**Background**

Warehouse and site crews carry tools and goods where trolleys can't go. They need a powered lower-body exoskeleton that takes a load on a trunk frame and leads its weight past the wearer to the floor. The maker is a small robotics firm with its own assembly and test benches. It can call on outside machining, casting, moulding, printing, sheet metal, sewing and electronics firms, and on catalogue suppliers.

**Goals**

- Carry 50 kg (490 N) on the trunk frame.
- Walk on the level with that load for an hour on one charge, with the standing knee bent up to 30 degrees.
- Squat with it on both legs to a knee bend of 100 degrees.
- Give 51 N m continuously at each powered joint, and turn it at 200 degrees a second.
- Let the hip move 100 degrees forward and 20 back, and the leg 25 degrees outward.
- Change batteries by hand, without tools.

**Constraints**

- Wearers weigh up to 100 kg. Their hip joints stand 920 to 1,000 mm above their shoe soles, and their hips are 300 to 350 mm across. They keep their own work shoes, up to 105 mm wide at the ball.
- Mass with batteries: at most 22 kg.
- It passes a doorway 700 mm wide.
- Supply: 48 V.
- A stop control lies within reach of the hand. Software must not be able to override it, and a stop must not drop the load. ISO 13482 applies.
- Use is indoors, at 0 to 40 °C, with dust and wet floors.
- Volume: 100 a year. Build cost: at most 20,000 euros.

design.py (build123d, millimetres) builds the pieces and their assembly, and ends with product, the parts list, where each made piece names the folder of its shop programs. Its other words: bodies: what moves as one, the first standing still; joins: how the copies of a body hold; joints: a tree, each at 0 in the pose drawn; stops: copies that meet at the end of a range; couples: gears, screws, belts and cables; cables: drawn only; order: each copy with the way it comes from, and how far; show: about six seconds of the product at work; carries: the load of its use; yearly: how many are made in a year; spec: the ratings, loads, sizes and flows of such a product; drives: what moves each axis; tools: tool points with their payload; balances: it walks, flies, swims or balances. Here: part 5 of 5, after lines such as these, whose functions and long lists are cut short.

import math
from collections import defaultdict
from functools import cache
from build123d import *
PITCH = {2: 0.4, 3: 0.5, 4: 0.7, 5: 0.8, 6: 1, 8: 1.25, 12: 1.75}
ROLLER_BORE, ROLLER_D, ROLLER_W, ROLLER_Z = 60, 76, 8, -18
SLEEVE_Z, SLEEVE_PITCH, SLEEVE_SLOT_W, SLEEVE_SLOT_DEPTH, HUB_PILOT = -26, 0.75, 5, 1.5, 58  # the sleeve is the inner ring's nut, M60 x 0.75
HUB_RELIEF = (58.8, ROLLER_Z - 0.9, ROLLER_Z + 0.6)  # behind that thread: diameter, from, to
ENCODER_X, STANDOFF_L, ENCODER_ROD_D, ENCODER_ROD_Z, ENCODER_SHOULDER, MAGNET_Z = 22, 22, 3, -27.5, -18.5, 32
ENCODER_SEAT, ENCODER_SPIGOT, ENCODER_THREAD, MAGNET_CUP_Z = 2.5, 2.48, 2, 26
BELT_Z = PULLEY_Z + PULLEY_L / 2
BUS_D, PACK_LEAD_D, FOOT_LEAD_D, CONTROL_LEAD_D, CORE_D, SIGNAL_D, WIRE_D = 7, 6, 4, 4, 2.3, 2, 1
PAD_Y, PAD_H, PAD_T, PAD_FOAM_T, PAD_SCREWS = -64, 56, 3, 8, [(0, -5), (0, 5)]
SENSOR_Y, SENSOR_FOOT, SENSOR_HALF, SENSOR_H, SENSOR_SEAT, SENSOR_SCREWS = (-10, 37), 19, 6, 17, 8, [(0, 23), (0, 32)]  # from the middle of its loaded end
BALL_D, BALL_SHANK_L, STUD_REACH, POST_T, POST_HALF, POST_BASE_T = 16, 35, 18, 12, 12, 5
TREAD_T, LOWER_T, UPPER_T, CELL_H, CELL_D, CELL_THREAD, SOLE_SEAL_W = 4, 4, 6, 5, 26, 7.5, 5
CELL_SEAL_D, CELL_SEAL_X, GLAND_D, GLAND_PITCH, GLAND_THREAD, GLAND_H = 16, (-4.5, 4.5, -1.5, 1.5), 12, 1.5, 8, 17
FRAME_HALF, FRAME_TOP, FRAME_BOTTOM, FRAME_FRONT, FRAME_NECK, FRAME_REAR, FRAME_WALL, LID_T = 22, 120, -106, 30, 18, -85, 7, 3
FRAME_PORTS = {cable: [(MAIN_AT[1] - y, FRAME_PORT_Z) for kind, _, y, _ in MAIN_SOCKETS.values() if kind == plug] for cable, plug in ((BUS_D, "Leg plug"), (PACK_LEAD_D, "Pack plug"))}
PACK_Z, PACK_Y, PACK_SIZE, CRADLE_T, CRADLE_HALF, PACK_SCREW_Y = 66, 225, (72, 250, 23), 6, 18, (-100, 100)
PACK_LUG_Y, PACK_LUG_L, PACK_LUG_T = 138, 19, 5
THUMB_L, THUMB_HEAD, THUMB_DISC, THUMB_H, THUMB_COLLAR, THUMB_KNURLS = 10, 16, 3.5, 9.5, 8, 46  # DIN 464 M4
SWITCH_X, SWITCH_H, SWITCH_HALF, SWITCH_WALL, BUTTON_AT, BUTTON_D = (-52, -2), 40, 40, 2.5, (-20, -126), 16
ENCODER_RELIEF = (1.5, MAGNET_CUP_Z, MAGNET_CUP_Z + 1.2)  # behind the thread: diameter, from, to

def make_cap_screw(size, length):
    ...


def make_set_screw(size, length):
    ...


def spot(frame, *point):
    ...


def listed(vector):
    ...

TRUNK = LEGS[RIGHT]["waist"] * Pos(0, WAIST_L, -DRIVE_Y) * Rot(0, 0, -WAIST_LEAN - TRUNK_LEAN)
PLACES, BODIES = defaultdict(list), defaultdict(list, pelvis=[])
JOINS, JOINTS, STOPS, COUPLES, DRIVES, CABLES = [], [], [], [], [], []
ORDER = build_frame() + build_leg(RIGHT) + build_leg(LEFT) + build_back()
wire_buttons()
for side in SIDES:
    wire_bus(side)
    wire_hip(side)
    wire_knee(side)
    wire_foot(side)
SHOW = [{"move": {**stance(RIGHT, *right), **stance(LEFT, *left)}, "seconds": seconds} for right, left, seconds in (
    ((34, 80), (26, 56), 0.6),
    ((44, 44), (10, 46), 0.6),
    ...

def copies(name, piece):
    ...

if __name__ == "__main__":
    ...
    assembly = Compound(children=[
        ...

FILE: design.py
        *copies("Cap screw M3x12", make_cap_screw(3, 12)),  # Cap screw M3x12
        *copies("Cap screw M3x20", make_cap_screw(3, 20)),  # Cap screw M3x20
        *copies("Cap screw M3x30", make_cap_screw(3, 30)),  # Cap screw M3x30
        *copies("Cap screw M4x10", make_cap_screw(4, 10)),  # Cap screw M4x10
        *copies("Cap screw M4x16", make_cap_screw(4, 16)),  # Cap screw M4x16
        *copies("Cap screw M4x45", make_cap_screw(4, 45)),  # Cap screw M4x45
        *copies("Cap screw M5x10", make_cap_screw(5, 10)),  # Cap screw M5x10
        *copies("Cap screw M5x12", make_cap_screw(5, 12)),  # Cap screw M5x12
        *copies("Cap screw M5x16", make_cap_screw(5, 16)),  # Cap screw M5x16
        *copies("Cap screw M5x20", make_cap_screw(5, 20)),  # Cap screw M5x20
        *copies("Cap screw M6x25", make_cap_screw(6, 25)),  # Cap screw M6x25
        *copies("Cap screw M6x40", make_cap_screw(6, 40)),  # Cap screw M6x40
        *copies("Set screw M3x4", make_set_screw(3, 4)),  # Set screw M3x4
        *copies("Set screw M3x8", make_set_screw(3, 8)),  # Set screw M3x8
        *copies("Set screw M4x4", make_set_screw(4, 4)),  # Set screw M4x4
    ])

AL_6061, AL_7075, AL_5052 = "aluminium 6061-T6", "aluminium 7075-T6", "aluminium 5052-H32"
BRIGHT, GREY, BLACK = "aluminium", "#5a5e64 anodised aluminium", "#1e1f22 anodised aluminium"

REDUCER = "strain wave reducer, high-torque cup component set 20, 120 to 1, 52 N m, peak 113"
ROLLER = "crossed roller bearing 60 x 76 x 8, slim, split outer ring, 8.7 kN static"
MOTOR = "frameless torque motor 50 x 14, bore 26, 0.42 N m, star-parallel winding, 48 V 8.8 A, 7600 rpm, Hall sensors and thermistor"
STOP_BUTTON = "emergency stop button 16 mm, 30 mm head, twist release, 2 NC"
BALL_JOINT = "angle ball joint M12, ball 16, polymer-lined, 25 degrees of tilt"
PACK = "slide-on lithium-ion battery pack 48 V 3.3 Ah 15 A, with protection board and thermistor"


def made(material, finish, *names, **more):
    return {name: {"folder": name.lower().replace(" ", "_"), "material": material, "finish": finish, **more} for name in names}


def thread(size, start, end, pitch=None, male=False):
    start, end = (p if isinstance(p, list) else [0, 0, p] for p in (start, end))
    return {"male": male, "d": size, "pitch": pitch or PITCH[size], "from": start, "to": end}


def unit(name, material, finish, grams, *threads, **more):
    return {"bought": name, "material": material, "finish": finish, "grams": grams, **({"threads": list(threads)} if threads else {}), **more}


SCREW_STANDARDS = {"Cap": "ISO4762", "Button": "ISO7380", "Set": "ISO4026"}

product = {
    "name": "Powered lower-body exoskeleton",
    "yearly": 100,
    "pieces": {
        **made(AL_7075, GREY, "Right waist link", "Left waist link", "Thigh case", "Knee flange", "Bearing retainer"),
        **made(AL_7075, BRIGHT, "Hip fork", "Ankle post", "Cup clamp", "Motor shaft"),
        **made(AL_7075, BRIGHT, "Output hub", threads=[thread(ROLLER_BORE, SLEEVE_Z, HUB_RELIEF[1], SLEEVE_PITCH, male=True)]),
        **made(AL_7075, BLACK, "Thigh slide", "Shank socket", "Front rod", "Rear rod", "Outer tube", "Lower plate", "Right upper plate", "Left upper plate", "Back plate"),
        **made(AL_6061, GREY, "End plate", "Plate spacer", "Rod plug"),
        **made(AL_6061, BRIGHT, "Central frame", "Lumbar bracket", "Rod collar", "Rod cap", "Pulley disc", "Shank clamp", "Input carrier", "Motor can", "Motor cap"),
        **made(AL_6061, BRIGHT, "Magnet cup", threads=[thread(ENCODER_THREAD, MAGNET_CUP_Z, MAGNET_Z)]),
        **made(AL_6061, BLACK, "Inner tube", "Ankle ferrule", "Pad bracket", "Right heel block", "Left heel block"),
        **made(AL_5052, BRIGHT, "Frame lid"),
        **made("alloy steel 42CrMo4", "blackened steel", "Input shaft", "Damping rod"),
        **made("alloy steel 42CrMo4", "#5a5e64 steel", "Back rod"),
        **made("stainless steel 304", "stainless steel", "Cup shim"),
        **made("stainless steel 304", "stainless steel", "Seal sleeve", threads=[thread(ROLLER_BORE, ROLLER_Z, SLEEVE_Z, SLEEVE_PITCH)]),
        **made("stainless steel 304", "stainless steel", "Encoder rod", threads=[thread(ENCODER_THREAD, ENCODER_RELIEF[2], MAGNET_Z - 1, male=True)]),
        **made("PET", "white plastic", "Tube guide"),
        **made("PA12", "#4a4e53 paint", "Hip cap", "Waist cover", "Right pod cover", "Left pod cover", "Switch box", "Switch lid", "Control box", "Control lid"),
        **made("PA12", "#70767e paint", "Knee cap", "Motor cover", "Thigh cover"),
        **made("ABS", "black plastic", "Lumbar plate", "Pad shell"),
        **made("foam", "black foam", "Back foam", "Lumbar foam", "Pad foam"),
        **made("fabric", "black fabric", "Waist belt", "Shoulder strap", "Front strap", "Chest strap", "Heel strap", "Instep strap", "Toe strap"),
        **made("rubber", "black rubber", "Tread"),
        **made("FR4", "green", "Main board", "Driver board", "Encoder board", "Foot board"),
        "Circular spline": unit(REDUCER, "cast iron", "grey steel", 130),
        "Flexspline": unit(REDUCER, "alloy steel", "bright steel", 56),
        "Wave generator": unit(REDUCER, "bearing steel", "bright steel", 84),
        "Crossed roller outer ring": unit(ROLLER, "bearing steel", "bright steel", 45),
        "Crossed roller inner ring": unit(ROLLER, "bearing steel", "bright steel", 48),
        "Motor stator": unit(MOTOR, "laminated silicon steel and copper", "copper", 114),
        "Motor rotor": unit(MOTOR, "steel ring with neodymium magnets", "nickel", 49),
        "Motor pulley": unit("timing pulley HTD 3M, 20 teeth, 9 mm belt, bore 8, no hub", "aluminium 6061", "aluminium", 8, thread(3, [0, 4, BELT_Z], [0, 9, BELT_Z])),
        "Joint pulley": unit("timing pulley HTD 3M, 30 teeth, 9 mm belt, bore 10, no hub, no flanges", "aluminium 6061", "aluminium", 16, thread(3, [0, 5, BELT_Z], [0, 13.5, BELT_Z])),
        "Motor spacer": unit("bearing inner ring spacer 8 x 10.5 x 3", "steel", "steel", 0.8),
        "Joint spacer": unit("bearing inner ring spacer 10 x 12 x 2.5", "steel", "steel", 0.7),
        "Wave washer": unit("wave washer for a 16 mm bearing, 15.8 x 12 x 0.15", "spring steel", "black steel", 0.1, flexible=True),
        "Input wave washer": unit("wave washer for a 13 mm bearing, 12.8 x 10 x 0.15", "spring steel", "black steel", 0.06, flexible=True),
        "Spiral ring": unit("spiral retaining ring without lugs for a 19 mm bore, 0.5 thick", "spring steel", "black steel", 0.35, flexible=True),
        "Hip belt": unit("timing belt HTD 3M, 9 wide, endless, 225 long, 75 teeth", "rubber", "black rubber", 4.4, flexible=True),
        "Knee belt": unit("timing belt HTD 3M, 9 wide, endless, 459 long, 153 teeth", "rubber", "black rubber", 9, flexible=True),
        "Lip seal": unit("shaft seal ring 65 x 73 x 4, NBR", "rubber NBR", "black rubber", 3),
        "Key": unit("parallel key DIN 6885 A 3 x 3 x 10", "steel C45", "steel", 0.7),
        "Circlip": unit("shaft circlip DIN 471 9 x 1", "spring steel", "black steel", 0.3, flexible=True),
        "Encoder magnet": unit("encoder magnet 6 x 2.5, magnetised across", "neodymium", "nickel", 0.5),
        "Standoff": unit("hexagon standoff M3 x 22 + 6, male-female", "brass", "nickel", 4.5, thread(3, 0, -6, male=True), thread(3, STANDOFF_L, STANDOFF_L - 7)),
        "Board spacer": unit("aluminium round spacer M3 x 5, plain, outside 6", "aluminium", "aluminium", 0.3),
        "Pad sensor": unit("single-point load cell 47 x 12 x 17, 500 N, bridge 1 kohm", "aluminium", "aluminium", 19, *[thread(4, [*p, -SENSOR_H], [*p, -1.5]) for p in PAD_SCREWS]),
        "Hinge bush": unit("flanged composite bush 12 x 14 x 12, flange 20", "mild steel strip with sintered bronze and PTFE lining", "tin-plated steel", 4.9),
        "Disc springs": unit("disc spring DIN 2093 A, 16 x 8.2 x 0.9, two nested", "spring steel", "black steel", 2.1),
        "Ball socket": unit(BALL_JOINT, "steel", "zinc steel", 62, thread(12, BALL_SHANK_L, BALL_SHANK_L - 16)),
        "Ball stud": unit(BALL_JOINT, "hardened steel", "zinc steel", 38, thread(12, STUD_REACH, STUD_REACH + POST_T, male=True)),
        "Load cell": unit("load cell 26 x 5, 2 kN, bridge 350 ohm, sealed", "stainless steel", "stainless steel", 19, thread(5, 0, CELL_THREAD), thread(12, CELL_H, CELL_H + UPPER_T, 1, male=True)),
        **{f"Grommet {cable}": unit(f"slit oval rubber grommet for an 11 x 17 slot, {cable} mm cable, 2.5 mm panel", "rubber", "black rubber", 1.1) for cable in (BUS_D, FOOT_LEAD_D, SIGNAL_D)},
        "Lid grommet": unit("slit oval rubber grommet for an 11 x 17 slot, 4 mm cable, 3 mm panel", "rubber", "black rubber", 1.2),
        **{f"Notch grommet {cable}": unit(f"slit slide-in rubber grommet, {cable} mm cable, 7 mm wall", "rubber", "black rubber", 1.2) for cable in FRAME_PORTS},
        "Cable gland": unit("cable gland M12 x 1.5 with slit seal for 4 mm cable", "PA6", "black plastic", 3.5, thread(GLAND_D, 0, -GLAND_THREAD, GLAND_PITCH, male=True)),
        **{hand + " sole seal": unit(f"self-adhesive sealing tape 5 x 7, closed-cell EPDM, 950 long, for the {hand.lower()} sole", "foam", "black foam", 4) for hand in ("Right", "Left")},
        "Lead seal": unit("slit rubber sealing insert for a 16 mm hole, four cables of 2 mm", "rubber", "black rubber", 1.2),
        "Belt buckle": unit("side-release buckle 50 mm, adjustable at both ends, acetal", "acetal", "dark grey plastic", 30),
        "Belt slider": unit("three-way slider for 50 mm webbing, acetal", "acetal", "dark grey plastic", 11),
        "Chest buckle": unit("side-release buckle 25 mm, adjustable at both ends, acetal", "acetal", "dark grey plastic", 11),
        "Foot buckle": unit("cam buckle 25 mm, blue", "acetal", "#1f5fb8 plastic", 12),
        "Shoulder buckle": unit("cam buckle 50 mm, acetal", "acetal", "light grey plastic", 24),
        **{name + " tape": unit(f"sew-on hook and loop tape 25 x {length}, a pair", "nylon fabric", "black fabric", 2) for name, length in (("Heel", 115), ("Toe", 130))},
        "Battery pack": unit(PACK, "ABS case with 13 cells 18650", "black plastic", 730),
        "Pack cradle": unit("slide-on cradle for a pack of 250, with seats for two contacts", "PA6-GF30 with steel nuts", "black plastic", 80, *[thread(4, [0, y, 0], [0, y, CRADLE_T]) for y in (*PACK_SCREW_Y, PACK_LUG_Y)]),
        "Thumb screw": unit("knurled thumb screw M4 x 10, with collar, head 16 x 9.5, locking patch", "stainless steel 303", "stainless steel", 8.5, thread(4, 0, -THUMB_L, male=True)),
        "Power button": unit("latching push switch 16 mm, blue ring lamp of 3 V, 60 V 1 A", "aluminium", "#5a78d8 plastic", 12, thread(BUTTON_D, 0, -12, 1, male=True)),
        "Assist key": unit("momentary push switch 16 mm, green ring lamp of 3 V", "aluminium", BLACK, 12, thread(BUTTON_D, 0, -12, 1, male=True)),
        "Stop button": unit(STOP_BUTTON, "PA6", "black plastic", 5, thread(BUTTON_D, -9.5, -0.5, 1, male=True)),
        "Stop button head": unit(STOP_BUTTON, "PA6", "red plastic", 6),
        "Stop button nut": unit(STOP_BUTTON, "PA6", "grey plastic", 1.5, thread(BUTTON_D, -5.9, -2, 1)),
        "Stop button contacts": unit(STOP_BUTTON, "PA6", "grey plastic", 5),
        "Button nut": unit("panel nut M16 x 1", "brass", "nickel", 3, thread(BUTTON_D, 0, 3, 1)),
        "Large washer M4": unit("large washer ISO 7093 M4, 4.3 x 12 x 1", "steel", "black steel", 0.8),
        "Washer M6": {"bought": "ISO7089 M6"},
        "Insert": {"bought": "INSERT M3x4"},
        "Dowel": {"bought": "ISO2338 4x12"},
        "Stop pin": unit("hardened dowel pin 6 m6 x 20, steel, ISO 8734", "hardened steel, 60 HRC", "ground steel", 4.4),
        "Ankle stud": {"bought": "ROD M12x40"},
        "Lock nut": {"bought": "ISO4035 M12"},
        "Cable clip": unit("self-adhesive cable clip for 7 mm cable", "PA6", "black plastic", 1),
        "Bus plug": unit("connector XT30UPB-M, 15 A, peak 30 A, upright socket with plug", "nylon with brass contacts", "yellow plastic", 2.5),
        "Leg plug": unit("connector XT30PW-F, 15 A, peak 30 A, socket with plug", "nylon with brass contacts", "yellow plastic", 3),
        "Gap pad": unit("self-adhesive thermal gap pad 30 x 14 x 2, 6 W/mK, insulating", "silicone", "grey rubber", 2.6),
        "Phase plug": unit("connector MR30PB, 3 ways, 15 A, peak 30 A, upright socket with plug", "nylon with brass contacts", "yellow plastic", 3),
        "Pack plug": unit("connector XT30PW, 15 A, socket with plug", "nylon with brass contacts", "yellow plastic", 3),
        "Low plug": unit("connector JST SH, 5 ways, side-entry socket with plug", "nylon with brass contacts", "white plastic", 0.2),
        "Signal plug 3": unit("connector JST GH, 3 ways, upright socket with plug", "nylon with brass contacts", "white plastic", 0.3),
        "Signal plug 4": unit("connector JST GH, 4 ways, upright socket with plug", "nylon with brass contacts", "white plastic", 0.4),
        "Signal plug 5": unit("connector JST GH, 5 ways, upright socket with plug", "nylon with brass contacts", "white plastic", 0.4),
        "Signal plug 6": unit("connector JST GH, 6 ways, upright socket with plug", "nylon with brass contacts", "white plastic", 0.4),
        "Signal plug 7": unit("connector JST GH, 7 ways, upright socket with plug", "nylon with brass contacts", "white plastic", 0.4),
        "Large washer M3": unit("large washer ISO 7093 M3, 3.2 x 9 x 0.8", "steel", "black steel", 0.35),
        "Nut M4": {"bought": "ISO10511 M4"},
        "Tube pin": {"bought": "ISO2338 4x6"},
        "Pack contact": unit("knurled press-in contact pin 4 x 22, gold plated, 15 A", "brass", "brass", 2.3),
        "Cable bush": unit("slit rubber cable bush with bend relief, for 4 mm cable in a 17 mm hole", "rubber", "black rubber", 5.5),
        "Oval grommet": unit("slit oval rubber grommet for a 23 x 7 slot", "rubber", "black rubber", 0.3),
        "Friction foil": unit("friction shim 32 x 16.4 x 0.15 for a size 20 cup, nickel and diamond coated", "spring steel", "nickel", 0.6),
        "Plate dowel": {"bought": "ISO2338 5x40"},
        "Washer M3": {"bought": "ISO7089 M3"},
        "Cable tie 7": unit("cable tie 2.5 x 100, black nylon, 80 N", "PA66", "black plastic", 0.3),
        "Cable tie 6": unit("cable tie 2.5 x 100, black nylon, 80 N", "PA66", "black plastic", 0.3),
        "Cable tie 4": unit("cable tie 2.5 x 100, black nylon, 80 N", "PA66", "black plastic", 0.3),
        "Cable tie 2": unit("cable tie 2.5 x 100, black nylon, 80 N", "PA66", "black plastic", 0.3),
        **{name: {"bought": "BEARING " + name.split()[1]} for name in PLACES if name.startswith("Bearing 6")},
        **{name: {"bought": f"{SCREW_STANDARDS[name.split()[0]]} {name.split()[2]}"} for name in PLACES if " screw M" in name},
    },
    "bodies": dict(BODIES),
    # A plug is drawn with its socket, of which only the socket is soldered; the hip drivers' two spare sockets have blank plugs
    # Shoulder and instep straps are pulled to length through cam buckles, belt and chest strap round their buckles' bars; heel and toe straps close by hook and loop.
    # Every metal thread but the thumb screws' has threadlocker, which also seals those into the grease room; the ankle's studs have the strong grade.
    # Ball bearings are 2RS, and the input shaft sits in its two with a compound that lets go under a puller.
    "joins": JOINS,
    "joints": JOINTS,
    "stops": STOPS,
    "couples": COUPLES,
    "drives": DRIVES,
    # Rails
    #   48 V battery: one pack of 3.3 Ah and 15 A for each leg, by a 6 mm lead (2 x 1.5 mm2) and a 15 A fuse. The packs never meet: only diodes join them, for the logic.
    #   48 V leg: from two switches in series on the main board; 14 A a leg, which its drivers don't exceed, by the 7 mm bus (2 x 1.5 mm2, XT30 plugs) to the hip's driver and on to the knee's.
    #   Each bridge has 164 uF of bulk and a 58 V suppressor beside it; every semiconductor on the drivers' rail is a 100 V part.
    #   Braking: what a pack can't take back goes, above 56.5 V, into the main board's 15 ohm resistor (210 W for seconds).
    #   12 V, 0.4 A, for the gates: from a 100 V converter on each driver, and through diodes from one on the main board, ahead of the switches, by a 0.5 A fuse and the bus's signal lead (3 x 0.14 mm2, with CAN).
    #   3.3 V, 0.25 A: from the 12 V, by a 40 V converter on the main board and on each driver, which also feeds its encoder and foot boards.
    # Stop
    #   The stop button, the power button and a reset of the controller open the switches, so that no motor can drive. Nothing shorts the rail.
    #   The drivers live on from the main board's 12 V and can only brake: a leg whose foot cells are loaded lets the load down slowly, and a leg in swing is free.
    #   The controller holds the 12 V until the load is down. With it off, or with a driver dead, the bridge is open and the wearer moves that joint against its friction alone.
    # Loads and inputs, for each hip and knee
    #   Motor: its driver's three-phase bridge (100 V, 4 mohm transistors; 8.8 A rated, 19.4 A at the peak), by three cores of 1.5 mm2. There are no holding brakes and no fans:
    #   the bridge is cooled by its link, and a switch beside it has the current cut back at 105 C.
    #   Hall sensors and thermistor: the driver's 6-way socket. Absolute joint encoder: its 5-way SPI socket. Both by 2 mm leads.
    # For each leg
    #   Pad sensor, fore and aft: the knee driver's bridge amplifier, by a 2 mm lead to its 4-way socket.
    #   Four foot cells: by 2 mm leads to the foot board, which reads them together 1000 times a second; from there the coiled 4 mm lead to the knee driver's 7-way socket.
    # On the trunk
    #   Inertial sensor and buzzer: on the main board. Power button and its lamp, which shows the charge: that board's 4-way socket, by a 2 mm lead.
    #   Stop button and lit assist key: its 7-way socket, by the 4 mm control lead. Each of the button's two contacts is the only feed of one switch's gate in each leg, so software can't override it.
    "cables": CABLES,
    "order": ORDER,  # each lead is laid and plugged before its cover closes
    "show": SHOW,
    "balances": True,
    "tools": [{"on": "Central frame-1", "at": listed(spot(TRUNK, 0, FRAME_TOP, 0)), "payload_kg": 50}],
    "carries": [{"on": ["Central frame-1"], "newtons": 490}],
    "spec": {"grams": 17000,
             "volts": 48, "loads": [{"joint": drive["joint"], "newton_metres": drive["rated"]} for drive in DRIVES]},
}
